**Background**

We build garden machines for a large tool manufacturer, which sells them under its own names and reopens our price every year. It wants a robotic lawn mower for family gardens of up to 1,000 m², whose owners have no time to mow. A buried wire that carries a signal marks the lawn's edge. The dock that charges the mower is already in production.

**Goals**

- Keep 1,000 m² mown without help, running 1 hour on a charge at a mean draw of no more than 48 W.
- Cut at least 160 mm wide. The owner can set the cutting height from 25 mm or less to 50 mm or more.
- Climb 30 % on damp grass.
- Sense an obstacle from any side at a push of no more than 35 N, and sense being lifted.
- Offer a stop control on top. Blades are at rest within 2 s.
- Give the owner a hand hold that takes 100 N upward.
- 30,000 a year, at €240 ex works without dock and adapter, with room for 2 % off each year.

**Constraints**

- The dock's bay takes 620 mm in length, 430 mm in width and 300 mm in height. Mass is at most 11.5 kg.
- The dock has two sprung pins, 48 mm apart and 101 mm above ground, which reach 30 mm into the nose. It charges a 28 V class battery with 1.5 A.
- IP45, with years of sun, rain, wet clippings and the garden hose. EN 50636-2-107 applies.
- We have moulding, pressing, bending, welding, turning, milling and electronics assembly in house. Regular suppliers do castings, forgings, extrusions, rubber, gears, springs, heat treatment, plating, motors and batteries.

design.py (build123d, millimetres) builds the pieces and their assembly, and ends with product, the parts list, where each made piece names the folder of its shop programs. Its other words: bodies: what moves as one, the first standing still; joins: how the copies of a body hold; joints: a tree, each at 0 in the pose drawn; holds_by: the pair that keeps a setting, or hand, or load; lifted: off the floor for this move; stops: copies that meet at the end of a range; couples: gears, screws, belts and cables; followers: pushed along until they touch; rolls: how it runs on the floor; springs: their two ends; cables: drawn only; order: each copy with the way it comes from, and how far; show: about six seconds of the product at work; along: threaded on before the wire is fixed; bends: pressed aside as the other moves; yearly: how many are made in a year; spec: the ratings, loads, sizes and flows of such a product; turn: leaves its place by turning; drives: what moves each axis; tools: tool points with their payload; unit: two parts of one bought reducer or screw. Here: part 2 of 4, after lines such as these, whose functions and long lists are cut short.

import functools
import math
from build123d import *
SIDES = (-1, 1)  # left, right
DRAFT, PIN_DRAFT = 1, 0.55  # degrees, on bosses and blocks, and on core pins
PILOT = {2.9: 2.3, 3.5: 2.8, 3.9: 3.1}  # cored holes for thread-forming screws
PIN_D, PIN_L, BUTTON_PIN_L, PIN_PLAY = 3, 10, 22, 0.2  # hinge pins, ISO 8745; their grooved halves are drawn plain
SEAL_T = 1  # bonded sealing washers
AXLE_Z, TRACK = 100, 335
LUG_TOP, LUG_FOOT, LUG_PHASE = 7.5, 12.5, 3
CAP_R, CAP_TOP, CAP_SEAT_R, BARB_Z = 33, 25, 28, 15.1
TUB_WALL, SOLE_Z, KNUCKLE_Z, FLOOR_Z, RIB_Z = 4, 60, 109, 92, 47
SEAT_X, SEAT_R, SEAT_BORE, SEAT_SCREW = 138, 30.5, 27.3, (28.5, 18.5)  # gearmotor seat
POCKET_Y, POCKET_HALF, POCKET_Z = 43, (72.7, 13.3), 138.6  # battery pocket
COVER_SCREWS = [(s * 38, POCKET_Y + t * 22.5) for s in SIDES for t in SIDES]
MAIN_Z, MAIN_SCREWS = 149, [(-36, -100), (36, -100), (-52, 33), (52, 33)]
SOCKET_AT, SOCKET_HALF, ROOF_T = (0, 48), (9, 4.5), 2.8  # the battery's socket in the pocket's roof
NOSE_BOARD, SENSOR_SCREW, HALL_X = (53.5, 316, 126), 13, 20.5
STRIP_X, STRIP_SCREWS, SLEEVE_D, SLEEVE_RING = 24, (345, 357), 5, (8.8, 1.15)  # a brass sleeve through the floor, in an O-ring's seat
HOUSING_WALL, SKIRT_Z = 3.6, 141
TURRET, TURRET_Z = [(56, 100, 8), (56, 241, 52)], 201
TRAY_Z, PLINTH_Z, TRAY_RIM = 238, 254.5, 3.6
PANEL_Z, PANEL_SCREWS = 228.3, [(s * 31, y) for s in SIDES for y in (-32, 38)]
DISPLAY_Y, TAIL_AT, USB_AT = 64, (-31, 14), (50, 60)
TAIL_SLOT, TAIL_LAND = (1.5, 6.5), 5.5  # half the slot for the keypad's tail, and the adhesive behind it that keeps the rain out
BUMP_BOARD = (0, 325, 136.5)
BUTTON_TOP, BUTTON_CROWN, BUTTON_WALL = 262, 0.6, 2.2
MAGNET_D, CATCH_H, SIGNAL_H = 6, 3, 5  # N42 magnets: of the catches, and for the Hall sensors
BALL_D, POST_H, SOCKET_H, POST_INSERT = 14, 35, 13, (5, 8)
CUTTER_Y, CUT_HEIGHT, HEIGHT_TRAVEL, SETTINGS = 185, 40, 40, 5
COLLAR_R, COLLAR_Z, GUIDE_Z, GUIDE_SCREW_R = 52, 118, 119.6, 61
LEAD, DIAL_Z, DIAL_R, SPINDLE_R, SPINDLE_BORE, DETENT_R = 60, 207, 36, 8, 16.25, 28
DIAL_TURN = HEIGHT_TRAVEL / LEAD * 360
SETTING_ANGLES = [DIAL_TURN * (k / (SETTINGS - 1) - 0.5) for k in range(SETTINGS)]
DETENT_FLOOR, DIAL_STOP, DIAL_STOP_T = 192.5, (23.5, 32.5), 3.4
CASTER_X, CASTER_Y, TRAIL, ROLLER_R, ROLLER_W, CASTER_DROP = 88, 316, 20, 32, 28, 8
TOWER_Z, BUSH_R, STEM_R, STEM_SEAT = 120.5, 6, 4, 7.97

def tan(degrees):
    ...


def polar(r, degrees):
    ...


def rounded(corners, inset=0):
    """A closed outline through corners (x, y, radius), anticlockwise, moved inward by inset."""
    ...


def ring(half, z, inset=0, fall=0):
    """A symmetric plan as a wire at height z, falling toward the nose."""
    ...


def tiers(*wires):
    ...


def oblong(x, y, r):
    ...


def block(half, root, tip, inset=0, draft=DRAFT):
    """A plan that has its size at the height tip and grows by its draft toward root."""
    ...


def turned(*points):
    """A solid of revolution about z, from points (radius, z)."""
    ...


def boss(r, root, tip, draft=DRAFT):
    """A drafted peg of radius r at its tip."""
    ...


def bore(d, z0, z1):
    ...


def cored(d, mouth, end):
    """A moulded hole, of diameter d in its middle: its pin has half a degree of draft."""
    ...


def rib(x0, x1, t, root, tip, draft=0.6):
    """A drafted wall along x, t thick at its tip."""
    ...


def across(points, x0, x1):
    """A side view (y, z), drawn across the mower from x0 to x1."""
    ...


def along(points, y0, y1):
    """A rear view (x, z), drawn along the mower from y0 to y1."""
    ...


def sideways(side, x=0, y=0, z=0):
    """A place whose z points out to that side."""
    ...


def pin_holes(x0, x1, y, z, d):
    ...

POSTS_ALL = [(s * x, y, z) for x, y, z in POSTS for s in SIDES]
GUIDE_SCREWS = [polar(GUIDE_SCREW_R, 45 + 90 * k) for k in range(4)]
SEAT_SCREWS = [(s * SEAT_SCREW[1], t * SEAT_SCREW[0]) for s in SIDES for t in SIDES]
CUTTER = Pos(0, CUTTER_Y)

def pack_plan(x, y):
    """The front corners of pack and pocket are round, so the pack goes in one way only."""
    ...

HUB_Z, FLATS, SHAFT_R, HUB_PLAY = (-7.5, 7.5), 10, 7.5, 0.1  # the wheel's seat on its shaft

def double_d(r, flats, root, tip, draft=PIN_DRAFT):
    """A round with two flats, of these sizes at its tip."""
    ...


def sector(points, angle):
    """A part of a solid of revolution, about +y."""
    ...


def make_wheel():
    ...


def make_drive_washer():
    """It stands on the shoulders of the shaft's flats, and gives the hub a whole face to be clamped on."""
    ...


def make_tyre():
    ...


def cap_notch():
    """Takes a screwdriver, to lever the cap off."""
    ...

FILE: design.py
def make_hub_cap():
    r = CAP_SEAT_R
    with BuildPart() as cap:
        with BuildSketch(Plane.XZ):
            with BuildLine():
                top = TangentArc((0, CAP_TOP), (r + 0.6, CAP_TOP - 2.6), tangent=(1, 0))
                under = TangentArc((0, CAP_TOP - 2), (r - 0.4, CAP_TOP - 4.5), tangent=(1, 0))
                Polyline(top @ 1, (r + 2.3, CAP_TOP - 4.4), (r + 2.6, 11), (r + 0.8, 11), (r + 0.05, 13.6), (r + 0.05, BARB_Z - 0.45), (r + 0.55, BARB_Z - 0.05), (r + 0.45, CAP_TOP - 5.5), under @ 1)
                Line(under @ 0, top @ 0)
            make_face()
        revolve(axis=Axis.Z)
        add(cap_notch(), mode=Mode.SUBTRACT)
    return cap.part


# ---------------------------------------------------------------- wheel drive: z points outward from the seat's face

BEARING_Z, BEARING, SEAL_D = (-13, 3), (12, 28, 8), 30  # two 6001, and a lip seal; their k5 and M7 seats are drawn at nominal size
GEAR_Z, GEAR_L, MOTOR_L, GEAR_R = -13, 50, 55, 21
SUN_Z, SUN_L, SUN_FLAT = 6.2, 5.8, 2  # on the motor's 5 mm shaft
GEAR_SCREWS = [polar(22.4, 90 * k) for k in range(4)]
SHAFT_ENDS, SHAFT_SEAT_Z, SHAFT_THREAD_Z, INNER_FLATS, INNER_FLATS_Z = (-27, 50), 20, 36.3, 9, -16  # the seat ends 0.7 inside the hub, so the nut clamps the hub between two washers
CLIP_GROOVE, SHAFT_RELIEF = (9, 1.15), (6.2, 2.5)  # DIN 6799; relief for M8
FLANGE_PLATE, FLANGE_TOP, RATIO, TIE_SCREWS = 4, 18, 169, [(0, s * 16.5) for s in SIDES]


def flange_bore():
    """(radius, z), from the gearbox outward: the inner bearing's seat, the shoulders, the outer bearing's seat, the seal's."""
    r, (z1, z2), width, seal = BEARING[1] / 2, BEARING_Z, BEARING[2], SEAL_D / 2
    return [(r + 0.5, z1), (r, z1 + 0.5), (r, z1 + width), (r - 1.5, z1 + width), (r - 1.3, z2), (r, z2), (r, z2 + width - 0.5), (r + 0.5, z2 + width), (seal, z2 + width), (seal, FLANGE_TOP - 0.5), (seal + 0.5, FLANGE_TOP)]


def make_flange():
    """Carries the wheel's bearings and seal, and the gearmotor."""
    r = BEARING[1] / 2
    with BuildPart() as flange:
        add([boss(32.6, 0, 7) & rib(-32, 32, 80, 0, 7, DRAFT), *(Pos(u, v) * boss(6.3, 0, 7) for u, v in SEAT_SCREWS)])
        add([boss(30.2, 8, FLANGE_PLATE, 3), *(Pos(u, v) * boss(4.2, 8, FLANGE_PLATE, 3) for u, v in SEAT_SCREWS)], mode=Mode.SUBTRACT)
        add(turned((0, GEAR_Z), (r + 2.7, GEAR_Z), (r + 3.1, 0), (r + 3.9, 0), (r + 3.9, FLANGE_PLATE), (r + 3.5, FLANGE_TOP), (0, FLANGE_TOP)))
        add(turned((24, 0), (24.4, GEAR_Z), (26.5, GEAR_Z), (27, GEAR_Z + 1), (27.2, 0)))  # spigot, under the O-ring
        add([*(Pos(x, y) * boss(3.8, 1, GEAR_Z, 1.6) for x, y in GEAR_SCREWS), *(Rot(0, 0, 45 + 90 * k) * rib(r + 1, 25.5, 1.8, 1, GEAR_Z + 2.5, 1.8) for k in range(4))])
        add(turned((0, GEAR_Z), *flange_bore(), (0, FLANGE_TOP)), mode=Mode.SUBTRACT)
        add([*(Pos(x, y) * boss(2.1, GEAR_Z - 1, 5, 1.4) for x, y in GEAR_SCREWS), *(Pos(x, y) * boss(2.1, -1, 5, 2) for x, y in SEAT_SCREWS)], mode=Mode.SUBTRACT)
    return flange.part


def shaft_profile():
    """(radius, z), from the gearbox's end to the M8 thread."""
    (z0, z1), r, shoulder = SHAFT_ENDS, BEARING[0] / 2, BEARING_Z[1] + BEARING[2]
    groove, width, relief, start = CLIP_GROOVE[0] / 2, CLIP_GROOVE[1], SHAFT_RELIEF[0] / 2, SHAFT_THREAD_Z + SHAFT_RELIEF[1]
    return [(r - 0.6, z0), (r, z0 + 0.6), (r, GEAR_Z - width), (groove, GEAR_Z - width), (groove, GEAR_Z), (r, GEAR_Z), (r, shoulder), (SHAFT_R - 0.6, shoulder), (SHAFT_R, shoulder + 1),
            (SHAFT_R, SHAFT_THREAD_Z - 0.6), (SHAFT_R - 0.6, SHAFT_THREAD_Z), (relief, SHAFT_THREAD_Z), (relief, start), (4, start), (4, z1 - 0.9), (relief, z1)]


def make_wheel_shaft():
    with BuildPart() as shaft:
        add(turned((0, SHAFT_ENDS[0]), *shaft_profile(), (0, SHAFT_ENDS[1])))
        for flats, z0, z1 in ((FLATS, SHAFT_SEAT_Z, SHAFT_THREAD_Z + 1), (INNER_FLATS, SHAFT_ENDS[0] - 1, INNER_FLATS_Z)):
            with Locations(*((s * (flats / 2 + 2), 0, (z0 + z1) / 2) for s in SIDES)):
                Box(4, 20, z1 - z0, mode=Mode.SUBTRACT)
    return shaft.part


def make_gear_housing():
    back = GEAR_Z - GEAR_L
    with BuildPart() as housing:
        add(turned((10.5, GEAR_Z), (16.85, GEAR_Z), (16.85, GEAR_Z + 1.5), (18.2, GEAR_Z + 1.5), (18.2, GEAR_Z), (26.5, GEAR_Z), (26.5, GEAR_Z - 10), (GEAR_R, GEAR_Z - 10), (GEAR_R, back),
                   (8, back), (8, back + 1.6), (3.7, back + 1.6), (3.7, back + 6), (17, back + 6), (17, GEAR_Z - 17), (10.05, GEAR_Z - 17), (10.05, GEAR_Z - 2.5), (10.5, GEAR_Z - 2.5)))
        add([*(Pos(x, y) * bore(4, GEAR_Z - 10, GEAR_Z) for x, y in GEAR_SCREWS), *(Pos(x, y) * bore(3, back, back + 6) for x, y in TIE_SCREWS)], mode=Mode.SUBTRACT)
    return housing.part


def make_gear_train():
    """The three planet stages and the output's socket; their teeth are the gearbox maker's."""
    top = GEAR_Z - 17.1
    with BuildPart() as train:
        add(bore(20, top - 1, INNER_FLATS_Z))
        for stage in range(3):
            z = top - 8.9 * stage
            add([bore(32, z - 2.5, z), *(Pos(*polar(10.2, 120 * k + 40 * stage)) * bore(12.8, z - 8.9, z - 2.5) for k in range(3))])
        add(double_d(BEARING[0] / 2 + 0.03, INNER_FLATS + 0.06, SHAFT_ENDS[0] - 0.5, 0, 0), mode=Mode.SUBTRACT)
    return train.part


def make_wheel_stator():
    front = GEAR_Z - GEAR_L
    back = front - MOTOR_L
    with BuildPart() as stator:
        add(turned((2.53, front + 1.5), (7.97, front + 1.5), (7.97, front), (GEAR_R - 1, front), (GEAR_R, front - 1), (GEAR_R, back + 1.5), (GEAR_R - 1.5, back), (2.53, back), (2.53, back + 7), (11.5, back + 7), (11.5, front - 7), (2.53, front - 7)))
        add(Pos(0, 0, back + 6) * Rot(0, -90, 0) * bore(8, 15, GEAR_R + 1))  # the lead's sleeve
        add([Pos(x, y) * bore(3.2, back, front) for x, y in TIE_SCREWS], mode=Mode.SUBTRACT)
    return stator.part


def make_wheel_rotor():
    front = GEAR_Z - GEAR_L
    back = front - MOTOR_L
    with BuildPart() as rotor:
        add(turned((0, back + 1), (2.5, back + 1), (2.5, back + 7.1), (11, back + 7.1), (11, front - 7.1), (2.5, front - 7.1), (2.5, front + 11.5), (2.2, front + 12), (0, front + 12)))
        with Locations((SUN_FLAT + 1, 0, front + SUN_Z + SUN_L / 2)):
            Box(2, 6, SUN_L + 0.2, mode=Mode.SUBTRACT)  # flat for the pinion
    return rotor.part


def make_sun_pinion():
    """Its D-shaped bore takes the motor's torque; retaining compound holds it on."""
    with BuildPart() as pinion:
        with BuildSketch():
            Circle(3.5)
            with BuildSketch(mode=Mode.SUBTRACT):
                Circle(2.52)
                split(bisect_by=Plane.YZ.offset(SUN_FLAT + 0.02), keep=Keep.BOTTOM)
        extrude(amount=SUN_L)
    return pinion.part


def make_lip_seal(d, outside, width):
    with BuildPart() as seal:
        add(turned((outside / 2 - 1.5, 0), (outside / 2, 0), (outside / 2, width), (d / 2 + 0.6, width), (d / 2, width - 3), (d / 2, width - 4), (d / 2 + 1.4, width - 4), (d / 2 + 1.8, width - 1.5), (outside / 2 - 1.5, width - 1.5)))
    return seal.part


# ---------------------------------------------------------------- casters: z is the stem's axis

CROWN_UNDER, BUSH_FLANGE, BUSH_FLANGE_R, FORK_IN, FORK_OUT = 67.5, 1.5, 8, 14.6, 19.2
THRUST_WASHER = (8.4, 16, 1.6)  # ISO 7089, between the fork and the bush
ROLLER_BEARING, INNER_RING_W, ROLLER_SEAT_Z = (6, 19, 6), 8, 6.6  # two 626; their inner rings stand out, against the fork
STEM_CLIP_Z = TOWER_Z + BUSH_FLANGE + CASTER_DROP
AXLE_PLAY, AXLE_HOLE = 0.1, 6.1  # the pin slides through the 626s' bores as it is headed; the holes in the fork
STEM_TOP, AXLE_PIN = STEM_CLIP_Z + 3, (ROLLER_BEARING[0] - AXLE_PLAY, 2 * FORK_OUT + 3.4)
STEM_HEAD, STEM_GROOVE = [(5.6, CROWN_UNDER - 2.4), (6, CROWN_UNDER - 2), (6, CROWN_UNDER)], (7, 0.95)  # DIN 6799
AXLE_HEAD, AXLE_GROOVE = [(4.6, 2), (5, 1.6), (5, 0)], (5, 0.75, 2 * FORK_OUT + 0.1)  # DIN 6799


def fork_underside():
    corners = [(40, 104.5, 1), (-TRAIL + 1, ROLLER_R - 13, 9), (-TRAIL - 24, ROLLER_R + 12, 1), (-70, 0, 1), (40, 0, 1)]
    return Solid.extrude(Face(Plane.YZ.offset(-60) * rounded(corners)), (120, 0, 0))


def fork_gap():
    return along([(-FORK_IN - 0.55, 17), (FORK_IN + 0.55, 17), (FORK_IN, CROWN_UNDER), (-FORK_IN, CROWN_UNDER)], -58, 29)


def make_fork():
    crown, top = CROWN_UNDER + 3.5, FLOOR_Z - BUSH_FLANGE - THRUST_WASHER[2]
    with BuildPart() as fork:
        add(across([(-TRAIL - 15, 18), (11, 18), (10, crown), (-17, crown)], -30, 30))
        add(along([(-FORK_OUT - 0.1, 18), (FORK_OUT + 0.1, 18), (FORK_OUT - 0.9, crown), (0.9 - FORK_OUT, crown)], -50, 20), mode=Mode.INTERSECT)
        add([fork_gap(), fork_underside()], mode=Mode.SUBTRACT)
        add([boss(STEM_R + 3, CROWN_UNDER + 1, top), along([(-17, CROWN_UNDER + 3), (17, CROWN_UNDER + 3), (6, top - 5), (-6, top - 5)], -3, 3) & rib(-18, 18, 2, CROWN_UNDER, top)])
        add([turned((0, CROWN_UNDER - 1), (STEM_R + 0.5, CROWN_UNDER - 1), (STEM_R + 0.5, CROWN_UNDER), (STEM_SEAT / 2, CROWN_UNDER + 0.6), (STEM_SEAT / 2, top + 1), (0, top + 1)),
             *pin_holes(0, 30, -TRAIL, ROLLER_R, AXLE_HOLE)], mode=Mode.SUBTRACT)
    return fork.part


def make_stem():
    """The knurl that holds it in the fork is drawn plain"""
    r, z, (floor, width) = STEM_R, STEM_CLIP_Z, STEM_GROOVE
    with BuildPart() as stem:
        add(turned((0, STEM_HEAD[0][1]), *STEM_HEAD, (r, CROWN_UNDER), (r, z), (floor / 2, z), (floor / 2, z + width), (r, z + width), (r, STEM_TOP - 0.5), (r - 0.5, STEM_TOP), (0, STEM_TOP)))
    return stem.part


BUSH_L, BUSH_BORE, BUSH_BARB = TOWER_Z - FLOOR_Z, 2 * STEM_R + 0.25, 0.5


def bush_slot():
    return rib(-12, 12, 5, BUSH_L + 4, BUSH_L - 14, DRAFT)


def make_bush():
    """A sleeve through the tub's tower. Its two fingers snap over the top, and the stem then locks them."""
    r, top = BUSH_R - 0.06, BUSH_L + BUSH_FLANGE
    barb = turned((0, BUSH_L + 0.15), (r, BUSH_L + 0.15), (r - 0.01, BUSH_L + 0.5), (r - BUSH_BARB - 0.2, top), (0, top))
    with BuildPart() as bush:
        add([boss(BUSH_FLANGE_R, -BUSH_FLANGE, 0), boss(r, -0.5, BUSH_L + 0.15, PIN_DRAFT), *(Pos(0, s * BUSH_BARB) * barb for s in SIDES)])
        add([turned((0, -BUSH_FLANGE), (BUSH_BORE / 2 + 0.4, -BUSH_FLANGE), (BUSH_BORE / 2, 0.4 - BUSH_FLANGE), (BUSH_BORE / 2, top), (0, top)), bush_slot()], mode=Mode.SUBTRACT)
    return bush.part


def make_tower_cap():
    """Stretched over the tower, it shuts the stem's hole off from the electrics."""
    r, foot, top = BUSH_R + 2.4, TOWER_Z - 9, STEM_TOP + SIGNAL_H + 1
    with BuildPart() as cap:
        add(turned((r, foot), (r + 1.3, foot), (r + 1.3, top - 0.5), (r - 0.4, top + 1.2), (0, top + 1.2), (0, top), (r - 1, top), (r, top - 1)))
    return cap.part


def make_roller():
    half, r = ROLLER_W / 2, ROLLER_R
    seat, end = ROLLER_BEARING[1] / 2 - 0.04, ROLLER_SEAT_Z + ROLLER_BEARING[2] + 0.6  # the bearings are pressed into a straight land behind a drafted mouth
    with BuildPart() as roller:
        with BuildSketch(Plane.XZ):
            with BuildLine():
                tread = TangentArc((r, 0), (r - 1.1, half - 0.8), tangent=(-0.012, 1))
                Polyline(tread @ 1, (r - 1.9, half), (r - 3.3, half), (r - 3.5, 1.2), (seat + 2.6, 1.2), (seat + 2.3, end), (seat + 0.5, end), (seat + 0.15, end - 0.6),
                         (seat, ROLLER_SEAT_Z + 2.5), (seat, ROLLER_SEAT_Z), (seat - 1, ROLLER_SEAT_Z), (seat - 1.3, 0), (r, 0))
            make_face()
            mirror(about=Plane.XZ)
        revolve(axis=Axis.Z)
        add([Rot(0, 0, 60 * k) * rib(seat + 1.5, r - 2.5, 1.3, 0, s * (half - 3)) for k in range(6) for s in SIDES])
    return roller.part


def make_axle_pin():
    r, length, (floor, width, groove) = AXLE_PIN[0] / 2, AXLE_PIN[1], AXLE_GROOVE
    with BuildPart() as pin:
        add(turned((0, AXLE_HEAD[0][1]), *AXLE_HEAD, (r, 0), (r, -groove), (floor / 2, -groove), (floor / 2, -groove - width), (r, -groove - width), (r, 0.5 - length), (r - 0.5, -length), (0, -length)))
    return pin.part


# ---------------------------------------------------------------- height unit and cutter: z is the disc's axis

CARRIER_Z, CARRIER_TOP, CARRIER_R, KEY_X, KEY_H = 66, 164, 34, 40.5, 14
MOTOR_Z, MOTOR_R, MOTOR_H, MOTOR_SCREW_R = CARRIER_Z + 3, 30, 46, 24
GUIDE_ENDS, NUT_H = (95, 186), 4
BARREL_R, BARREL_Z = 35, 74  # the carrier's barrel is moulded between two slides, and has no draft
PAD_PLAY, GUIDE_PAD, UPPER_PAD_Z = 0.12, (8, 2.5), 140  # it runs on two rings of four pads in the guide: their width in degrees, and length
LOWER_PADS, UPPER_PADS = ([a + 90 * k for k in range(4)] for a in (20, 45))
NECK_R, NECK_Z = 10, (191.4, 194.4)  # the lift screw's groove
KEEPER_Z, KEEPER_T, KEEPER_R, KEEPER_EDGE, KEEPER_HOLE, KEEPER_ANGLES = NECK_Z[0] + 0.4, 2, 45.5, 5, 3.2, (90, 210, 330)
KEEPER_SCREWS = [polar(KEEPER_R, a) for a in KEEPER_ANGLES]
THREAD_R, THREAD_H, THREAD_WRAP, SCREW_TOP = (15, 22), 4, DIAL_TURN / 2 + 28, TURRET_Z - HOUSING_WALL - 0.2
DIAL_KEY_R, DIAL_FLATS, DIAL_HEEL, DIAL_HUB_Z = 7, 8, 5.2, 215
DIMPLE, DIMPLE_FLANK, BALL_R = 0.8, 32, 3
BALL_Z = DIAL_Z + 0.2 + DIMPLE - BALL_R
HUB_FACE, HUB_FLANGE, DISC_WEB, HUB_SCREW_R, SET_SCREW_Z, CUTTER_SHAFT = 49, 6, 4, 12.5, 57.6, 8
FACE_RINGS, RING_CORD, RING_GROOVE = (22, 55), 1.5, 1.15  # two O-rings under the motor shut in the holes of its screws
BLADE, BLADE_HOLE, BLADE_EYE, BLADE_EDGE, BLADE_R, BLADES = (35, 18, 0.8), 6.3, 8, 25, 62.5, 3
DISC_Z, DISC_R, DISC_RIM, BLADE_SHOULDER = CUT_HEIGHT + 1.2, 74, 7, 1.5
MOTOR_SCREWS = [polar(MOTOR_SCREW_R, 30 + 120 * k) for k in range(3)]
SHIELD_SCREWS = [polar(MOTOR_SCREW_R, 90 + 120 * k) for k in range(3)]
HUB_SCREWS = [polar(HUB_SCREW_R, 60 + 120 * k) for k in range(3)]
BLADE_ANGLES = [90 + 360 / BLADES * k for k in range(BLADES)]


def pad_blades():
    """Grooves under the guide's upper pads, which the mould forms them through."""
    r, low = BARREL_R + 1.2, GUIDE_ENDS[0] - 1
    return [Rot(0, 0, a) * rib(r - 4, r, 6, low, UPPER_PAD_Z) for a in UPPER_PADS]


def make_guide():
    (low, high), top = GUIDE_ENDS, GUIDE_Z + 3
    stop = CARRIER_TOP - KEY_H - HEIGHT_TRAVEL / 2
    with BuildPart() as guide:
        add([boss(56, GUIDE_Z, top), *(Pos(x, y) * boss(6, GUIDE_Z, top) for x, y in GUIDE_SCREWS)])
        add(turned((0, low), (38.3, low), (38.8, GUIDE_Z), (38.8, top), (38.2, high), (0, high)))
        add([Rot(0, 0, a) * shape for a in KEEPER_ANGLES for shape in (Pos(KEEPER_R) * boss(4.6, GUIDE_Z + 1, KEEPER_Z, 0.6), rib(37, KEEPER_R - 4, 1.6, GUIDE_Z + 1, high - 2))])  # the keeper's posts
        add([Pos(s * 41, t * 5.9) * rib(-6, 6, 1.6, GUIDE_Z + 1, high) for s in SIDES for t in SIDES])  # cheeks of the key slots
        add([Pos(s * (KEY_X - 1.5)) * Rot(0, 0, 90) * rib(-6, 6, 3, GUIDE_Z + 1, stop) for s in SIDES])  # the lower stop
        add([Rot(0, 0, a) * (along([(36, top - 1), (53, top - 1), (36, 170)], -2, 2) & rib(30, 60, 1.6, top - 1, 170)) for a in (60, 120, 240, 300)])
        add([turned((0, low - 1), (35.3, low - 1), (36.6, high - 1), (37.1, high + 0.1), (0, high + 0.1)), rib(-50, 50, 8.6, high + 1, stop, 0.5),
             Rot(0, 0, -90) * rib(20, 50, 8, high + 1, top + 2), *(Pos(x, y) * bore(4.3, GUIDE_Z - 1, top + 1) for x, y in GUIDE_SCREWS),
             *(Pos(x, y) * hole for x, y in KEEPER_SCREWS for hole in (boss(2.8, GUIDE_Z - 1, KEEPER_Z - 10.5, 0.6), cored(PILOT[2.9], KEEPER_Z + 1, KEEPER_Z - 8)))], mode=Mode.SUBTRACT)
        r, (width, length) = BARREL_R + PAD_PLAY, GUIDE_PAD
        add([Rot(0, 0, a - 90) * sector([(r, z), (37, z), (37, z + length + 4), (r, z + length)], width) for z, angles in ((low, LOWER_PADS), (UPPER_PAD_Z, UPPER_PADS)) for a in angles])
        add(pad_blades(), mode=Mode.SUBTRACT)
    return guide.part


def keeper_outline():
    """A triangle over the three posts, with a slot to the rear for the lift screw's neck."""
    tips = [(*polar(KEEPER_R + 2 * KEEPER_EDGE, a), KEEPER_EDGE) for a in KEEPER_ANGLES]
    r, rear = NECK_R + 0.25, tips[1][1]
    return [*tips[:2], (-r, rear, 3), (-r, r, NECK_R), (r, r, NECK_R), (r, rear, 3), tips[2]]


def make_keeper():
    """It holds the lift screw up and upright while the housing is off, and backs it while the dial is screwed on."""
    with BuildPart() as keeper:
        with BuildSketch():
            add(Face(rounded(keeper_outline())))
            with Locations(*KEEPER_SCREWS):
                Circle(KEEPER_HOLE / 2, mode=Mode.SUBTRACT)
        extrude(amount=KEEPER_T)
    return keeper.part


def carrier_slot():
    """The way out for the motor's lead."""
    return Rot(0, 0, -90) * rib(20, 50, 8, CARRIER_TOP + 1, CARRIER_TOP - 32)


def make_carrier():
    r, top = CARRIER_R, CARRIER_TOP
    grooves = [(d / 2 + u, MOTOR_Z - v) for d in FACE_RINGS for u, v in ((-0.2, 0), (-0.15, RING_GROOVE), (1.85, RING_GROOVE), (1.9, 0))]
    with BuildPart() as carrier:
        add(turned((0, CARRIER_Z - 4), (11.5, CARRIER_Z - 4), (11.6, CARRIER_Z), (r - 0.5, CARRIER_Z), (r, CARRIER_Z + 0.5), (BARREL_R, BARREL_Z), (BARREL_R, top), (0, top)))
        add([*(Pos(s * KEY_X) * boss(3.9, top, top - KEY_H) for s in SIDES), rib(-KEY_X, KEY_X, 2.6, top, top - KEY_H + 0.5)])  # keys, which take the cap's screws
        add([turned((0, CARRIER_Z - 5), (9, CARRIER_Z - 5), (9, MOTOR_Z), *grooves, (r - 2.8, MOTOR_Z), (r - 1.9, top + 1), (0, top + 1)), carrier_slot(),
             *(Pos(s * KEY_X) * cored(PILOT[3.5], top + 1, top - 11.5) for s in SIDES), *(Pos(x, y) * bore(4.3, CARRIER_Z - 1, MOTOR_Z + 1) for x, y in MOTOR_SCREWS + SHIELD_SCREWS)], mode=Mode.SUBTRACT)
    return carrier.part


def helical(section, wrap):
    """A loft through radial sections along the lift screw's thread, which passes the nut on +y. section(z) gives points (radius, z) for a thread whose middle is at z."""
    steps = math.ceil(wrap / 6)
    turns = [wrap * (2 * k / steps - 1) for k in range(steps + 1)]
    return Solid.make_loft([Wire.make_polygon([(*polar(r, 90 + a), z) for r, z in section(CARRIER_TOP + NUT_H / 2 + a / 360 * LEAD)]) for a in turns])


def make_lift_nut():
    """The carrier's cap: the screw's thread runs through its slanted notch."""
    z, top, (core, crest) = CARRIER_TOP, CARRIER_TOP + NUT_H, THREAD_R
    under, over = THREAD_H / 2 + 0.35, THREAD_H / 2 + 0.05
    with BuildPart() as nut:
        add([boss(CARRIER_R + 0.8, z, top), *(Pos(s * KEY_X) * boss(3.95, z, top) for s in SIDES), rib(-KEY_X, KEY_X, 6, z, top, DRAFT)])
        add(turned((29.8, z), (29.9, z - 3), (31.4, z - 3), (31.9, z - 2.2), (31.95, z)))  # pilot
        add([boss(core + 0.6, z - 1, top + 1), helical(lambda h: [(core - 2, h - under), (crest + 0.6, h - under), (crest + 0.6, h + over), (core - 2, h + over)], 36),
             Rot(0, 0, 90) * rib(core - 2, crest + 1, 4.6, z - 1, top + 1, DRAFT), *(Pos(s * KEY_X) * bore(3.8, z - 1, top + 1) for s in SIDES)], mode=Mode.SUBTRACT)
    return nut.part


def thread_gap(more=0):
    """The wedge between the thread's two ends."""
    wedge = lambda z, a: Wire.make_polygon([(0, -2, z), (*polar(90, 270 - a - more), z), (*polar(90, 270 + a + more), z)])
    return tiers(wedge(130, 185.5 - THREAD_WRAP), wedge(SCREW_TOP - 1, 181.5 - THREAD_WRAP))


def dial_key(play, root, tip):
    """Two flats drive, and a third lets the dial on one way only."""
    return double_d(DIAL_KEY_R + play, DIAL_FLATS + 2 * play, root, tip) & Pos(0, 10 - DIAL_HEEL) * rib(-10, 10, 20 + 2 * play, root, tip, PIN_DRAFT)


def make_lift_screw():
    """Less than one turn of thread on a wall that follows it, so that the mould needn't unscrew."""
    (core, crest), (neck, under) = THREAD_R, NECK_Z
    lean = lambda z: (z - 139) * tan(0.6)
    section = lambda h: [(core - 2.6 - lean(h), h - THREAD_H / 2), (crest, h - THREAD_H / 2), (crest - 0.15, h + THREAD_H / 2), (core - lean(h + 2), h + THREAD_H / 2), (core - lean(under + 1), under + 1), (core - 2.6 - lean(under + 3), under + 1)]
    with BuildPart() as screw:
        add(helical(section, THREAD_WRAP + 8))
        add(thread_gap(), mode=Mode.SUBTRACT)
        split(bisect_by=Plane.XY.offset(neck), keep=Keep.BOTTOM)
        add([boss(core - 0.8, neck - 3, neck), bore(2 * NECK_R, neck, under), boss(core - 0.8, under, SCREW_TOP)])
        add([turned((0, under), (SPINDLE_R + 0.02, under), (SPINDLE_R - 0.13, DIAL_Z - 0.4), (SPINDLE_R - 0.5, DIAL_Z + 0.2), (0, DIAL_Z + 0.2)), dial_key(0, DIAL_Z, DIAL_HUB_Z - 0.2)])
        add([boss(NECK_R - 3, neck - 4, under), boss(5.3, under - 1, DIAL_Z - 3), cored(PILOT[3.9], DIAL_HUB_Z, DIAL_Z - 1.2)], mode=Mode.SUBTRACT)
    return screw.part


def make_dial():
    z, top, r = DIAL_Z + 0.2, DIAL_Z + 11, DIAL_R
    with BuildPart() as dial:
        add(turned((0, z), (r - 2.5, z), (r - 2.3, TURRET_Z + 1), (r + 0.1, TURRET_Z + 1), (r - 0.3, top - 1), (r - 1.2, top), (r - 3.2, top), (r - 3.5, z + 3.2), (0, z + 3.2)))
        add(double_d(DIAL_KEY_R + 2.7, DIAL_FLATS + 5.6, z + 1, DIAL_HUB_Z, DRAFT))
        add([*(Rot(0, 0, 30 + 60 * k) * rib(DIAL_KEY_R + 0.4, r - 2, 2, z + 1, top - 3.5) for k in range(6)), Rot(0, 0, 90) * rib(DIAL_STOP[0], r - 2, DIAL_STOP_T - 0.1, z + 1, TURRET_Z + 1.5)])
        add([*(Pos(*polar(r + 3.2, 15 + 30 * k)) * boss(4.2, top + 1, z) for k in range(12)), Rot(0, 0, 90) * rib(r - 5, r + 1, 1.2, top + 1, top - 0.6, 5)], mode=Mode.SUBTRACT)  # flutes and pointer
        with Locations(*((*polar(DETENT_R, 270 + a), BALL_Z) for a in SETTING_ANGLES)):
            apex = BALL_R / math.cos(math.radians(DIMPLE_FLANK))
            add(turned((0, 2), ((apex - 2) / tan(DIMPLE_FLANK), 2), (0.3 / tan(DIMPLE_FLANK), apex - 0.3), (0, apex - 0.3)), mode=Mode.SUBTRACT)
        add(dial_key(0.03, z - 1, top), mode=Mode.SUBTRACT)
    return dial.part

def make_bellows():
    """Five folds of 40 Shore rubber between two lips, which are squeezed from 2 to 1.6."""
    folds, (inner, outer), wall = 5, (41, 49.5), 1.7
    z0, z1 = CARRIER_Z + 0.2, COLLAR_Z - 0.2
    zigzag = [(outer if k % 2 else inner, z0 + 1 + (z1 - z0 - 2) * k / (2 * folds - 1)) for k in range(2 * folds)]
    with BuildPart() as bellows:
        add(turned((30.5, z0 - 2), (inner + wall - 0.5, z0 - 2), *((r + wall, z) for r, z in zigzag[:-1]), (outer + wall, z1 - 1), (outer + wall, z1), (COLLAR_R + 3, z1), (COLLAR_R + 3, z1 + 2), (outer, z1 + 2), *reversed(zigzag), (inner, z0), (30.5, z0)))
    return bellows.part


COMB_Z, COMB_TOP, COMB_SLOT, COMB_PITCH = CUT_HEIGHT - 5, CUT_HEIGHT + 4, 8, 9
COMB_ANGLES = [ahead + COMB_PITCH * (k - 6.5) for ahead in (90, 270) for k in range(14)]


def comb_slots():
    """They let the grass in, at the front and the rear, and no finger."""
    return [Rot(0, 0, a) * rib(90, 98, COMB_SLOT, COMB_Z - 1, COMB_TOP, DRAFT) for a in COMB_ANGLES]


def make_shield():
    """It rides with the disc, and its skirt reaches 5 under the blades at every setting."""
    z, w = CARRIER_Z, 2.6
    with BuildPart() as shield:
        add(turned((18.2, z), (30, z), (30.1, z - 1.6), (56, z - 1.6), (92, 54), (95, 50), (95.5, COMB_Z), (95.5 - w, COMB_Z), (95 - w, 49.2), (90.6, 51.7), (55.6, z - 1.6 - w), (30, z - 1.6 - w), (29, z - w), (18.2, z - w)))
        add(comb_slots(), mode=Mode.SUBTRACT)
        add([*(Pos(x, y) * bore(8.8, z - 6, z + 1) for x, y in MOTOR_SCREWS), *(Pos(x, y) * bore(4.3, z - 6, z + 1) for x, y in SHIELD_SCREWS)], mode=Mode.SUBTRACT)
    return shield.part


def make_cutter_stator():
    z, top, r, hole = MOTOR_Z, MOTOR_Z + MOTOR_H, MOTOR_R, CUTTER_SHAFT / 2 + 0.03
    with BuildPart() as stator:
        add(turned((hole, z - 1.5), (8.9, z - 1.5), (8.9, z), (r - 0.5, z), (r, z + 0.5), (r, top - 2), (r - 2, top), (hole, top), (hole, top - 8), (16, top - 8), (16, z + 8), (hole, z + 8)))
        add([Pos(x, y) * bore(4, z - 1, z + 9) for x, y in MOTOR_SCREWS + SHIELD_SCREWS], mode=Mode.SUBTRACT)
    return stator.part


def make_cutter_rotor():
    z, top, r = MOTOR_Z, MOTOR_Z + MOTOR_H, CUTTER_SHAFT / 2
    with BuildPart() as rotor:
        add(turned((0, HUB_FACE - 1), (r - 0.5, HUB_FACE - 1), (r, HUB_FACE - 0.5), (r, z + 8.1), (15.5, z + 8.1), (15.5, top - 8.1), (r, top - 8.1), (r, top - 1), (0, top - 1)))
        with Locations((r + 0.2, 0, SET_SCREW_Z)):
            Box(2, 10, 5, mode=Mode.SUBTRACT)  # a closed flat: the set screw can't slide off its end
    return rotor.part


HUB_BORE = CUTTER_SHAFT + 0.02
HUB_PROFILE = [(6.6, HUB_FACE - 2.8), (7, HUB_FACE - 2.4), (7, HUB_FACE), (17.5, HUB_FACE), (17.5, HUB_FACE + HUB_FLANGE), (9.2, HUB_FACE + HUB_FLANGE), (9.2, 61), (8.7, 61.5)]


def make_disc_hub():
    r, low, high = HUB_BORE / 2, HUB_PROFILE[0][1], HUB_PROFILE[-1][1]
    with BuildPart() as hub:
        add(turned((r, low), *HUB_PROFILE, (r + 0.4, high), (r, high - 0.4)))
        add([*(Pos(x, y) * bore(4, HUB_FACE - 1, HUB_FACE + HUB_FLANGE + 1) for x, y in HUB_SCREWS), sideways(1, z=SET_SCREW_Z) * bore(4, 0, 12)], mode=Mode.SUBTRACT)
    return hub.part


def make_disc():
    z, face, r = DISC_Z, HUB_FACE, DISC_R
    with BuildPart() as disc:
        add(turned((7.05, face - DISC_WEB), (22, face - DISC_WEB), (25, face - DISC_WEB + 0.2), (33, z), (r - 2, z), (r, z + 2), (r + 0.05, z + DISC_RIM), (r - 2.2, z + DISC_RIM), (r - 2.5, z + 3), (34, z + 3), (25, face), (7.05, face)))
        for a in BLADE_ANGLES:
            with Locations(Rot(0, 0, a)):
                add([Pos(BLADE_R) * boss(5, z + 1, z + 7.2), rib(28, r - 1.5, 1.8, z + 2.9, z + 6), Rot(0, 0, 60) * rib(28, r - 1.5, 1.8, z + 2.9, z + 6)])
                add(Pos(BLADE_R) * turned((0, z - 1), (2.5, z - 1), (2.5, z + 6), (2.15, z + 6), (2.15, z + 8), (0, z + 8)), mode=Mode.SUBTRACT)  # the screw's shoulder bears on the insert
        add([Pos(x, y) * bore(4.3, face - DISC_WEB - 1, face + 1) for x, y in HUB_SCREWS], mode=Mode.SUBTRACT)
    return disc.part


def make_blade():
    """Both long edges cut; the origin is under the eye."""
    length, width, t = BLADE
    with BuildPart() as blade:
        add(across([(-width / 2, 0), (width / 2, 0), (width / 2 - t / tan(BLADE_EDGE), t), (t / tan(BLADE_EDGE) - width / 2, t)], -BLADE_EYE, length - BLADE_EYE))
        add(bore(BLADE_HOLE, -1, 2), mode=Mode.SUBTRACT)
    return blade.part


BLADE_SCREW = [(4.4, 2.6), (5, 1.8), (5, 0), (3, 0), (3, -BLADE_SHOULDER), (1.55, -BLADE_SHOULDER), (1.55, -BLADE_SHOULDER - 0.8), (2, -BLADE_SHOULDER - 0.8), (2, -8.2), (1.6, -8.6)]
BLADE_SOCKET = (3, 1.8)


def make_blade_screw():
    """An M4 shoulder screw: tight in the disc, it leaves the blade free."""
    with BuildPart() as screw:
        add(turned((0, BLADE_SCREW[0][1]), *BLADE_SCREW, (0, BLADE_SCREW[-1][1])))
        add(hexagon(BLADE_SOCKET[0], BLADE_SCREW[0][1] - BLADE_SOCKET[1], 4), mode=Mode.SUBTRACT)
    return screw.part


# ---------------------------------------------------------------- shell mounts but for the posts' feet

def make_post():
    """A post of 70 Shore rubber with a ball head. The four centre the shell with 4.7 N a mm."""
    r = BALL_D / 2
    with BuildPart() as post:
        with BuildSketch(Plane.XZ):
            with BuildLine():
                ball = ThreePointArc((4.2, POST_H - math.sqrt(r * r - 4.2 ** 2)), (r, POST_H), (0, POST_H + r))
                Polyline(ball @ 1, (0, POST_INSERT[1]), (POST_INSERT[0] / 2, POST_INSERT[1]), (POST_INSERT[0] / 2, 0), (9.8, 0), (9.8, 5), (8.3, 6.3), (7.4, 12), (5.8, 24), ball @ 0)
            make_face()
        revolve(axis=Axis.Z)
    return post.part


CLAW_R, CLAW_Z, CLAW_WIDTH, SOCKET_MOUTH = BALL_D / 2 - 1.5, -4.4, 70, (8.1, -8.5)  # three claws; their width in degrees


def claw_windows():
    """Openings over the socket's claws, which the mould forms them through."""
    return [Rot(0, 0, 120 * k) * sector([(CLAW_R, CLAW_Z), (7.25, CLAW_Z + 1.75), (7.45, SOCKET_H + 1), (CLAW_R - 0.2, SOCKET_H + 1)], CLAW_WIDTH + 4) for k in range(3)]


def make_socket():
    """Its origin is the ball's centre. The claws lie 1.5 inside the rubber ball, and hold it with about 60 N."""
    r, (mouth, low) = BALL_D / 2 + 0.03, SOCKET_MOUTH
    with BuildPart() as socket:
        with BuildSketch(Plane.XZ):
            with BuildLine():
                seat = RadiusArc((r, 0), (3.3, math.sqrt(r * r - 3.3 ** 2)), -r)
                Polyline(seat @ 1, (3.2, SOCKET_H - 2.5), (1.6, SOCKET_H - 2.5), (1.6, SOCKET_H), (4.9, SOCKET_H), (5.1, 8.3), (8.9, 2.5), (9.7, low), (mouth, low), (r + 0.1, low + 1.5), seat @ 0)
            make_face()
        revolve(axis=Axis.Z)
        add([Rot(0, 0, 120 * k) * sector([(CLAW_R + 0.05, CLAW_Z + 0.5), (CLAW_R + 0.05, CLAW_Z - 0.6), (mouth - 0.3, low + 0.7), (mouth - 0.3, CLAW_Z + 3)], CLAW_WIDTH) for k in range(3)])
        add(claw_windows(), mode=Mode.SUBTRACT)
    return socket.part


# ---------------------------------------------------------------- battery and charging

CELLS, CELL_PITCH, CELL_L, LINK_T, PAPER = 7, 19.8, 65, 0.3, (10, 18, 0.3)  # a paper ring covers the shoulder round each cell's plus
CUP_R, CUP_BORE, CUP_DEPTH, RAIL_T, CHANNEL = 10.5, 18.6, 8, 1.5, 5.5  # the holders; the links lie in a channel between two rails
PAD, PAD_GAP, PAD_X = (30, 14, 4), 3, 40  # foam, free and squeezed: two pads hold the cells down, and two the pack
COVER_T, GROOVE, GRIP = 3.6, 0.5, (18, 2, 6)  # grip: half length, thickness, height
PACK_Z, PACK_HALF, PACK_WALL, PACK_LID_T, PROTECTION_T = SOLE_Z - 1.5, (71.7, 12.3), 1.6, 2, 2.5
CELL_Z = PACK_Z + PACK_WALL + RAIL_T
PROTECTION_Z = CELL_Z + CELL_L + RAIL_T
PACK_TOP = PROTECTION_Z + PROTECTION_T + PAD_GAP
CELL_X = [(k - (CELLS - 1) / 2) * CELL_PITCH for k in range(CELLS)]
PACK_PLUG, PLUG_HALF, PLUG_DEPTH, FUNNEL = Pos(SOCKET_AT[0], SOCKET_AT[1] - POCKET_Y), (7, 2.5), 5, 1.3
TAB_OUT = 3.5  # the pack's negative tab reaches out to the gap between two cells
LINK, TAB_L, GASKET, GASKET_T = (26, 7), 14, ((73.9, 14.5, 3.4), (77.5, 18, 7)), 3
STRIP_W, STRIP_T, STRIP_BEND, STRIP_Y, STRIP_TOP, STRIP_HOLE = 16, 0.8, 2, (339, 390), 109, 3.3


def make_battery_case():
    with BuildPart() as case:
        add([block(pack_plan(*PACK_HALF), PACK_TOP, PACK_Z, 0, 0.5), rib(-GRIP[0], GRIP[0], GRIP[1] - 0.6, PACK_Z + 1, PACK_Z - GRIP[2], DRAFT)])  # the fin pulls the pack out
        add(block(pack_plan(*PACK_HALF), PACK_TOP + 1, PACK_Z + PACK_WALL, PACK_WALL, 0.5), mode=Mode.SUBTRACT)
    return case.part


def make_battery_lid():
    plan, grown = pack_plan(*PACK_HALF), (PACK_TOP - PACK_Z) * tan(0.5)
    with BuildPart() as lid:
        add([block(plan, PACK_TOP, PACK_TOP + PACK_LID_T, -grown), block(plan, PACK_TOP, PACK_TOP - 2, PACK_WALL - grown + 0.12)])
        add([block(plan, PACK_TOP - 3, PACK_TOP, PACK_WALL - grown + 1.3), PACK_PLUG * block(oblong(*PLUG_HALF, 0.5), PACK_TOP - 1, PACK_TOP + 3, -0.15)], mode=Mode.SUBTRACT)
    return lid.part


def make_cell_holder():
    """A cup for one end of each cell; it stands on its rails."""
    top = RAIL_T + CUP_DEPTH
    with BuildPart() as holder:
        with Locations(*((x, 0) for x in CELL_X)):
            add(turned((0, 0), (CUP_R - 0.03, 0), (CUP_R, RAIL_T), (CUP_R - 0.15, top), (0, top)))
        add(rib(CELL_X[0], CELL_X[-1], 2 * CHANNEL - 0.6, RAIL_T, top))
        with Locations(*((x, 0) for x in CELL_X)):
            add(boss(CUP_BORE / 2, top + 1, RAIL_T, PIN_DRAFT), mode=Mode.SUBTRACT)
        add(rib(-80, 80, 2 * CHANNEL, -1, RAIL_T, 2), mode=Mode.SUBTRACT)
    return holder.part


def make_pad():
    """Self-adhesive EPDM sponge."""
    with BuildPart() as pad:
        with BuildSketch():
            RectangleRounded(*PAD[:2], 2)
        extrude(amount=PAD[2])
    return pad.part


def make_cell_link(length=LINK[0]):
    with BuildPart() as link:
        with BuildSketch():
            RectangleRounded(length, LINK[1], 1)
        extrude(amount=LINK_T)
    return link.part


def make_cell_tab():
    return make_cell_link(TAB_L)


def make_protection_board():
    """It lies on the upper holder's rails, clear of the links; a pin reaches down to each."""
    z, tip, plan = PROTECTION_Z, POCKET_Z + PLUG_DEPTH, oblong(*PLUG_HALF, 0.5)
    with BuildPart() as board:
        add([block(oblong(64, 8.2, 2), z, z + PROTECTION_T, 0, 0), PACK_PLUG * tiers(ring(plan, z), ring(plan, tip - 1.5), ring(plan, tip, 0.8))])
        add([Pos(x) * bore(2, CELL_Z + CELL_L + LINK_T, z) for x in (*(x + CELL_PITCH / 2 for x in CELL_X[:-1:2]), CELL_X[-1])])
    return board.part


def make_battery_socket():
    """Its barbs snap under the pocket's roof. A funnel leads the pack's plug in, which stops 2 short of the floor."""
    body, mouth = oblong(*SOCKET_HALF, 1), oblong(*PLUG_HALF, 0.5)
    with BuildPart() as socket:
        add([block(body, 0, 9, 0, 0), tiers(ring(body, -0.9, 0.1), ring(body, 0, -0.5)), block(body, ROOF_T, ROOF_T + 1.7, -1.5, 0)])
        add(tiers(ring(mouth, -0.9, -0.1 - FUNNEL), ring(mouth, 1, -0.1), ring(mouth, PLUG_DEPTH + 2, -0.1)), mode=Mode.SUBTRACT)
    return socket.part


def make_battery_cover():
    spots = [Pos(x, y - POCKET_Y) for x, y in COVER_SCREWS]
    with BuildPart() as cover:
        add([block(oblong(80.5, 27.5, 9), PACK_Z, PACK_Z - COVER_T, 0, 1), *(spot * boss(3.7, PACK_Z - 1, SOLE_Z) for spot in spots)])
        add([block(pack_plan(*POCKET_HALF), PACK_Z - 1, PACK_Z + 4, -0.5), block(oblong(GRIP[0] + 3.4, GRIP[1] + 2.6, 3), PACK_Z - 1, PACK_Z - GRIP[2] - 2.7)])  # a rim round the pack's foot, and a blister over its fin
        add([block(pack_plan(*PACK_HALF), PACK_Z + 5, PACK_Z, -0.25), block(oblong(GRIP[0] + 1, GRIP[1], 1), PACK_Z + 1, PACK_Z - GRIP[2] - 0.4)], mode=Mode.SUBTRACT)
        add(block(oblong(*GASKET[1]), PACK_Z + 1, PACK_Z - GROOVE, -0.3, 3) - block(oblong(*GASKET[0]), PACK_Z - GROOVE, PACK_Z + 1, 0.4, 3), mode=Mode.SUBTRACT)
        add([spot * bore(4.3, PACK_Z - 4, SOLE_Z + 1) for spot in spots], mode=Mode.SUBTRACT)
    return cover.part


def make_gasket():
    """Closed-cell EPDM sponge, 3 thick when free, squeezed to 2."""
    with BuildPart() as gasket:
        with BuildSketch():
            for (x, y, r), mode in zip(reversed(GASKET), (Mode.ADD, Mode.SUBTRACT)):
                RectangleRounded(2 * x, 2 * y, r, mode=mode)
        extrude(amount=GASKET_T)
    return gasket.part


def make_charging_strip():
    """Under the tub's floor, then up behind the shell's mouth."""
    (y0, y1), t, z = STRIP_Y, STRIP_T, FLOOR_Z
    with BuildPart() as strip:
        with BuildSketch(Plane.YZ) as side:
            Polygon((y0, z - t), (y1, z - t), (y1, STRIP_TOP), (y1 - t, STRIP_TOP), (y1 - t, z), (y0, z), align=None)
            fillet([v for v in side.vertices() if abs(v.X - y1) + abs(v.Y - z + t) < 1e-6], STRIP_BEND + t)
            fillet([v for v in side.vertices() if abs(v.X - y1 + t) + abs(v.Y - z) < 1e-6], STRIP_BEND)
        extrude(amount=STRIP_W / 2, both=True)
        add([Pos(0, y) * bore(STRIP_HOLE, z - 2, z + 1) for y in STRIP_SCREWS], mode=Mode.SUBTRACT)
    return strip.part


ELECTRODE = [(2.4, 2), (3, 1.4), (3, 0), (1.5, 0), (1.5, -9.6), (1.15, -10)]
ELECTRODE_SOCKET = (2, 1.3)  # a hex key holds the electrode against its locking nut


def make_electrode():
    with BuildPart() as electrode:
        add(turned((0, ELECTRODE[0][1]), *ELECTRODE, (0, ELECTRODE[-1][1])))
        add(hexagon(ELECTRODE_SOCKET[0], ELECTRODE[0][1] - ELECTRODE_SOCKET[1], 4), mode=Mode.SUBTRACT)
    return electrode.part


# ---------------------------------------------------------------- boards and panel

BOARD_T, MAIN_HOLE_D, PANEL_HOLE_D, SENSOR_HOLE_D, POWER_PIN_D = 1.6, 3.8, 3.2, 3.8, 1.7
MAIN_OUTLINE = [(44, -106), (60, -96), (60, 38), (-60, 38), (-60, -96), (-44, -106)]
PANEL_OUTLINE = [(36, -60), (36, 86), (-36, 86), (-36, 24), (-28, 21), (-28, 7), (-36, 4), (-36, -60)]  # the keypad's tail passes through the notch
SENSOR_OUTLINE = [(24, -14), (24, 14), (-24, 14), (-24, -14)]
SENSOR_HOLES = [(s * SENSOR_SCREW, 0) for s in SIDES]
PLUG_SERIES = {"XH": (2.5, 5.7, 7, 10, 3), "VH": (3.96, 8.5, 9.4, 16.5, 10)}  # JST: pitch, depth, height without and with the plug, amperes
PLUG_KINDS = {"Charge plug": ("XH", 2), "Small plug": ("XH", 4), "Hall plug": ("XH", 5), "Wide plug": ("XH", 8), "Panel plug": ("XH", 10), "Phase plug": ("VH", 3), "Power plug": ("VH", 4)}
# Sockets: kind, x, y, turned by
MAIN_SOCKETS = {"left motor": ("Wide plug", -52, -32, 90), "right motor": ("Wide plug", 52, -20, 270), "cutter": ("Phase plug", -20, 31, 0), "cutter halls": ("Hall plug", -37, 31, 0),
                "panel": ("Panel plug", 0, -98, 0), "battery": ("Power plug", 9, 31, 0), "charge": ("Charge plug", 37, 31, 0),
                "left nose": ("Small plug", -54, 18, 90), "right nose": ("Small plug", 54, 18, 90), "bump": ("Small plug", 54, 2, 90), "usb": ("Small plug", 54, -56, 90)}
PANEL_SOCKETS = {"main": ("Panel plug", 0, -20, 0), "rain": ("Small plug", 0, 42, 0)}  # on the underside
SENSOR_SOCKET = ("Small plug", 0, -8.5, 0)
TAIL_SOCKET, TAIL_MOUTH = (-10, TAIL_AT[1]), 6.5  # on the panel board's underside, open to the left


def bare_board(outline, holes, d, pins=()):
    with BuildPart() as board:
        with BuildSketch():
            Polygon(*outline, align=None)
            with Locations(*holes):
                Circle(d / 2, mode=Mode.SUBTRACT)
            for pin in pins:
                with Locations(pin):
                    Circle(POWER_PIN_D / 2, mode=Mode.SUBTRACT)
        extrude(amount=BOARD_T)
    return board.part


def make_main_board():
    """With the holes for the power sockets' pins."""
    pins = [(x + (k - (ways - 1) / 2) * PLUG_SERIES[series][0], y) for kind, x, y, _ in MAIN_SOCKETS.values() for series, ways in [PLUG_KINDS[kind]] if series == "VH" for k in range(ways)]
    return bare_board(MAIN_OUTLINE, MAIN_SCREWS, MAIN_HOLE_D, pins)


def make_panel_board():
    return bare_board(PANEL_OUTLINE, PANEL_SCREWS, PANEL_HOLE_D)


def make_sensor_board():
    return bare_board(SENSOR_OUTLINE, SENSOR_HOLES, SENSOR_HOLE_D)


def make_bump_board():
    return bare_board(SENSOR_OUTLINE, SENSOR_HOLES, SENSOR_HOLE_D)


def make_plug(kind):
    """A JST socket and its keyed plug, which pulls out; drawn as one piece"""
    series, ways = PLUG_KINDS[kind]
    pitch, depth, socket, height, _ = PLUG_SERIES[series]
    half = pitch * ways / 2 + (1.2 if series == "XH" else 0)
    with BuildPart() as plug:
        add([block(oblong(half, depth / 2, 0.4), 0, socket, 0, 0), block(oblong(half, depth / 2, 1.2), socket, height, 0.8, 0)])
    return plug.part


def make_tail_socket():
    """A slide-lock socket for a flat tail of nine ways; its mouth is toward -x."""
    with BuildPart() as socket:
        add([Pos(-1.9) * block(oblong(2.7, 7.4, 0.4), 0, 2.5, 0, 0), Pos(1 - TAIL_MOUTH) * block(oblong(1, 8.3, 0.4), 0, 2.5, 0, 0)])
    return socket.part


def make_display():
    with BuildPart() as display:
        add([block(oblong(29, 14, 1), 0, 4, 0, 0), block(oblong(26, 11, 1), 4, 7.5, 0, 0)])
    return display.part


PANE, PANE_R = (30, 15, 0.8), 3


def make_pane():
    with BuildPart() as pane:
        with BuildSketch():
            RectangleRounded(2 * PANE[0], 2 * PANE[1], PANE_R)
        extrude(amount=PANE[2])
    return pane.part


def make_keypad():
    with BuildPart() as keypad:
        add(block([(40, TAIL_AT[1] - TAIL_SLOT[1] - TAIL_LAND, 4), (40, 86, 4)], 0, PANE[2], 0, 0))
        add(Pos(0, DISPLAY_Y) * block(oblong(PANE[0] + 0.1, PANE[1] + 0.1, PANE_R), -1, 2, 0, 0), mode=Mode.SUBTRACT)
        add([Pos(15 * i, y) * block(oblong(5.5, 4.5, 2), 0.4, 1.5, 0, 20) for i, y in [*((i, y) for i in range(-2, 3) for y in (27, 40)), (0, 14)]])  # the lone key is on and off
    return keypad.part


def make_usb_socket():
    with BuildPart() as socket:
        add([block(oblong(4.45, 8.45, 1), -15, 0, 0, 0), block(oblong(7, 11, 2), 0, 1.5, 0, 0), block(oblong(5.5, 9.5, 2), 1.5, 3, 0, 0)])
        add(block(oblong(4.3, 6, 1), -HOUSING_WALL, -HOUSING_WALL - 2.5, 0, 14))  # barbs
    return socket.part


def make_vent():
    with BuildPart() as vent:
        add(turned((0, -4), (7, -4), (8, -3), (8, 0), (5.95, 0), (5.95, TUB_WALL), (6.4, TUB_WALL), (5.6, 6.5), (4.8, 6.5), (4.8, -2), (0, -2)))
    return vent.part


def make_terminal():
    """An M3 ring terminal; its barrel points to -y."""
    with BuildPart() as terminal:
        add([bore(6, 0, 0.6), block([(1.5, -7, 0.4), (1.5, 0, 0.4)], 0, 0.6, 0, 0), Pos(0, -5.5, 1.5) * Rot(90, 0, 0) * bore(2.8, 0, 5)])
        add(bore(3.2, -1, 2), mode=Mode.SUBTRACT)
    return terminal.part


# ---------------------------------------------------------------- standard parts

def hexagon(flats, z0, z1):
    return Solid.extrude(Face(Wire.make_polygon([(*polar(flats / math.sqrt(3), 60 * k), z0) for k in range(6)])), (0, 0, z1 - z0))


def headed(profile, flats, floor):
    with BuildPart() as screw:
        add(turned((0, profile[0][1]), *profile, (0, profile[-1][1])))
        add(hexagon(flats, floor, profile[-1][1] + 1), mode=Mode.SUBTRACT)
    return screw.part


def make_tapping_screw(d, length):
    return headed([(0.1 * d, -length), (d / 2, 0.8 * d - length), (d / 2, 0), (0.95 * d, 0), (0.95 * d, 0.48 * d), (0.62 * d, 0.83 * d)], 0.7 * d, 0.38 * d)


def make_pan_screw(d, length):
    head, high = {3: (5.6, 2.4), 4: (8, 3.1)}[d]
    return headed([(0.39 * d, -length), (d / 2, 0.12 * d - length), (d / 2, 0), (head / 2, 0), (head / 2, 0.45 * high), (0.3 * head, high)], 0.6 * d, 0.4 * high)


def make_cap_screw(d, length):
    head, key = {3: (5.5, 2.5), 4: (7, 3)}[d]
    return headed([(0.39 * d, -length), (d / 2, 0.12 * d - length), (d / 2, 0), (head / 2, 0), (head / 2, 0.9 * d), (0.45 * head, d)], key, 0.45 * d)


def make_set_screw():
    return headed([(1.55, -6), (2, -5.5), (2, 0)], 2, -2.3)


def make_ring(inside, outside, height, z=0):
    with BuildPart() as part:
        add(turned((inside / 2, z), (outside / 2, z), (outside / 2, z + height), (inside / 2, z + height)))
    return part.part


def make_nut(d, flats, height, collar=0):
    with BuildPart() as nut:
        add(hexagon(flats, 0, height))
        if collar:
            add(boss(flats * 0.4, height, height + collar, 20))
        add(bore(d, -1, height + collar + 1), mode=Mode.SUBTRACT)
    return nut.part


def make_clip(groove, outside, t):
    """DIN 6799; its mouth is toward +x."""
    with BuildPart() as clip:
        with BuildSketch():
            Circle(outside / 2)
            Circle(groove / 2, mode=Mode.SUBTRACT)
            Rectangle(outside, 0.85 * groove, align=(Align.MIN, Align.CENTER), mode=Mode.SUBTRACT)
        extrude(amount=t)
    return clip.part


def make_rod(d, length, edge):
    with BuildPart() as rod:
        add(turned((0, 0), (d / 2 - edge, 0), (d / 2, edge), (d / 2, length - edge), (d / 2 - edge, length), (0, length)))
    return rod.part


def make_cell():
    shoulder = CELL_L - PAPER[2]
    with BuildPart() as cell:
        add(turned((0, 0), (8.8, 0), (9.2, 0.5), (9.2, shoulder - 0.5), (8.8, shoulder), (4, shoulder), (4, CELL_L), (0, CELL_L)))
    return cell.part


def make_o_ring(inside, cord):
    with BuildPart() as o_ring:
        Torus((inside + cord) / 2, cord / 2)
    return o_ring.part


def make_ball():
    with BuildPart() as ball:
        Sphere(BALL_R)
    return ball.part


# Springs: wire, outside, active coils, free length, fitted length
BUTTON_SPRING = (0.6, 6.5, 10, 26, round(BUTTON_TOP - BUTTON_WALL - TRAY_Z, 1))
DETENT_SPRING = (0.7, 5.6, 7, 13.5, round(BALL_Z - math.sqrt(BALL_R ** 2 - 2.1 ** 2) - DETENT_FLOOR, 2))


def make_button_spring():
    wire, outside, _, _, fitted = BUTTON_SPRING
    return make_ring(outside - 2 * wire, outside, fitted)


def make_detent_spring():
    wire, outside, _, _, fitted = DETENT_SPRING
    return make_ring(outside - 2 * wire, outside, fitted)


# ---------------------------------------------------------------- places

DOWN = Rot(180, 0, 0)
DRIVES = [sideways(s, SEAT_X, 0, AXLE_Z) for s in SIDES]
WHEELS = [sideways(s, TRACK / 2, 0, AXLE_Z) * Rot(0, 0, s * LUG_PHASE) for s in SIDES]
SHAFTS = [drive * Rot(0, 0, s * LUG_PHASE) for drive, s in zip(DRIVES, SIDES)]
CASTERS = [Pos(s * CASTER_X, CASTER_Y) for s in SIDES]
ROLLERS = [caster * sideways(s, 0, -TRAIL, ROLLER_R) for caster, s in zip(CASTERS, SIDES)]
ROLLER_SEATS = [caster * sideways(s, ROLLER_SEAT_Z, -TRAIL, ROLLER_R) for caster in CASTERS for s in SIDES]
BLADE_PLACES = [CUTTER * Rot(0, 0, a) * Pos(BLADE_R) for a in BLADE_ANGLES]
BALLS = [Pos(x, y, z + POST_H) for x, y, z in POSTS_ALL]
PACK = Pos(0, POCKET_Y)
CELL_PLACES = [PACK * Pos(x, 0, CELL_Z + k % 2 * CELL_L) * Rot(k % 2 * 180, 0, 0) for k, x in enumerate(CELL_X)]
MINUS_TAB = PACK * Pos(CELL_X[0] + TAB_OUT, 0, CELL_Z - LINK_T)
STRIP_PLACES = [Pos(s * STRIP_X, y) for s in SIDES for y in STRIP_SCREWS]
MAIN, PANEL = Pos(0, 0, MAIN_Z), Pos(0, 0, PANEL_Z)
SENSORS = [*(Pos(s * NOSE_BOARD[0], NOSE_BOARD[1], NOSE_BOARD[2] + BOARD_T) * Rot(0, 0, 90 - 90 * s) * DOWN for s in SIDES), Pos(*BUMP_BOARD[:2], BUMP_BOARD[2] + BOARD_T) * DOWN]
PLUGS = {**{name: (kind, MAIN * Pos(x, y, BOARD_T) * Rot(0, 0, turn)) for name, (kind, x, y, turn) in MAIN_SOCKETS.items()},
         **{f"panel {name}": (kind, PANEL * Pos(x, y) * DOWN) for name, (kind, x, y, _) in PANEL_SOCKETS.items()},
         **{f"sensor {k}": (SENSOR_SOCKET[0], board * Pos(*SENSOR_SOCKET[1:3], BOARD_T)) for k, board in enumerate(SENSORS)}}
SLEEVE_WASHER = (3.2, 9, 0.8)  # ISO 7093
UNDER_TRAY, STRIP_HEAD_Z, STRIP_TERMINAL_Z = TRAY_Z - HOUSING_WALL, FLOOR_Z - STRIP_T - SEAL_T, FLOOR_Z + TUB_WALL + SLEEVE_WASHER[2]
DETENT = (0, CUTTER_Y - DETENT_R)

if __name__ == "__main__":
    wheel, tyre, hub_cap, flange, shaft = make_wheel(), make_tyre(), make_hub_cap(), make_flange(), make_wheel_shaft()
    gear_housing, gear_train, stator, rotor = make_gear_housing(), make_gear_train(), make_wheel_stator(), make_wheel_rotor()
    inner_ring, outer_ring = make_ring(BEARING[0], 17.1, BEARING[2]), make_ring(17.2, BEARING[1], BEARING[2])
    shaft_seal, seat_ring, shaft_clip = make_lip_seal(2 * SHAFT_R, SEAL_D + 0.2, 7), make_o_ring(54, 2), make_clip(9, 18.5, 1.1)
    wheel_washer, wheel_nut, gear_screw = make_ring(8.4, 24, 2), make_nut(8, 13, 6.8, 2.4), make_cap_screw(4, 25)
    sun, tie_screw = make_sun_pinion(), make_cap_screw(3, 60)
    fork, stem, bush, roller, axle_pin = make_fork(), make_stem(), make_bush(), make_roller(), make_axle_pin()
    stem_clip, axle_clip, tower_cap, pin = make_clip(7, 14, 0.9), make_clip(5, 11, 0.7), make_tower_cap(), make_rod(PIN_D, PIN_L, 0.3)
    magnet, catch, seal_m3, seal_m4 = make_rod(MAGNET_D, SIGNAL_H, 0.2), make_rod(MAGNET_D, CATCH_H, 0.2), make_ring(3.6, 7.5, SEAL_T), make_ring(4.5, 7, SEAL_T)
    blade, blade_screw, post, socket, spring = make_blade(), make_blade_screw(), make_post(), make_socket(), make_button_spring()
    cell, link, tab, strip, electrode, terminal = make_cell(), make_cell_link(), make_cell_tab(), make_charging_strip(), make_electrode(), make_terminal()
    holder, paper, pad, sensor_board, drive_washer = make_cell_holder(), make_ring(*PAPER), make_pad(), make_sensor_board(), make_drive_washer()
    sleeve, sleeve_ring, sleeve_washer = make_ring(3.2, SLEEVE_D, TUB_WALL), make_o_ring(SLEEVE_D, RING_CORD), make_ring(*SLEEVE_WASHER)
    roller_inner, roller_outer = make_ring(ROLLER_BEARING[0], 10, INNER_RING_W), make_ring(10.1, *ROLLER_BEARING[1:])
    thrust_washer, button_pin = make_ring(*THRUST_WASHER), make_rod(PIN_D, BUTTON_PIN_L, 0.3)
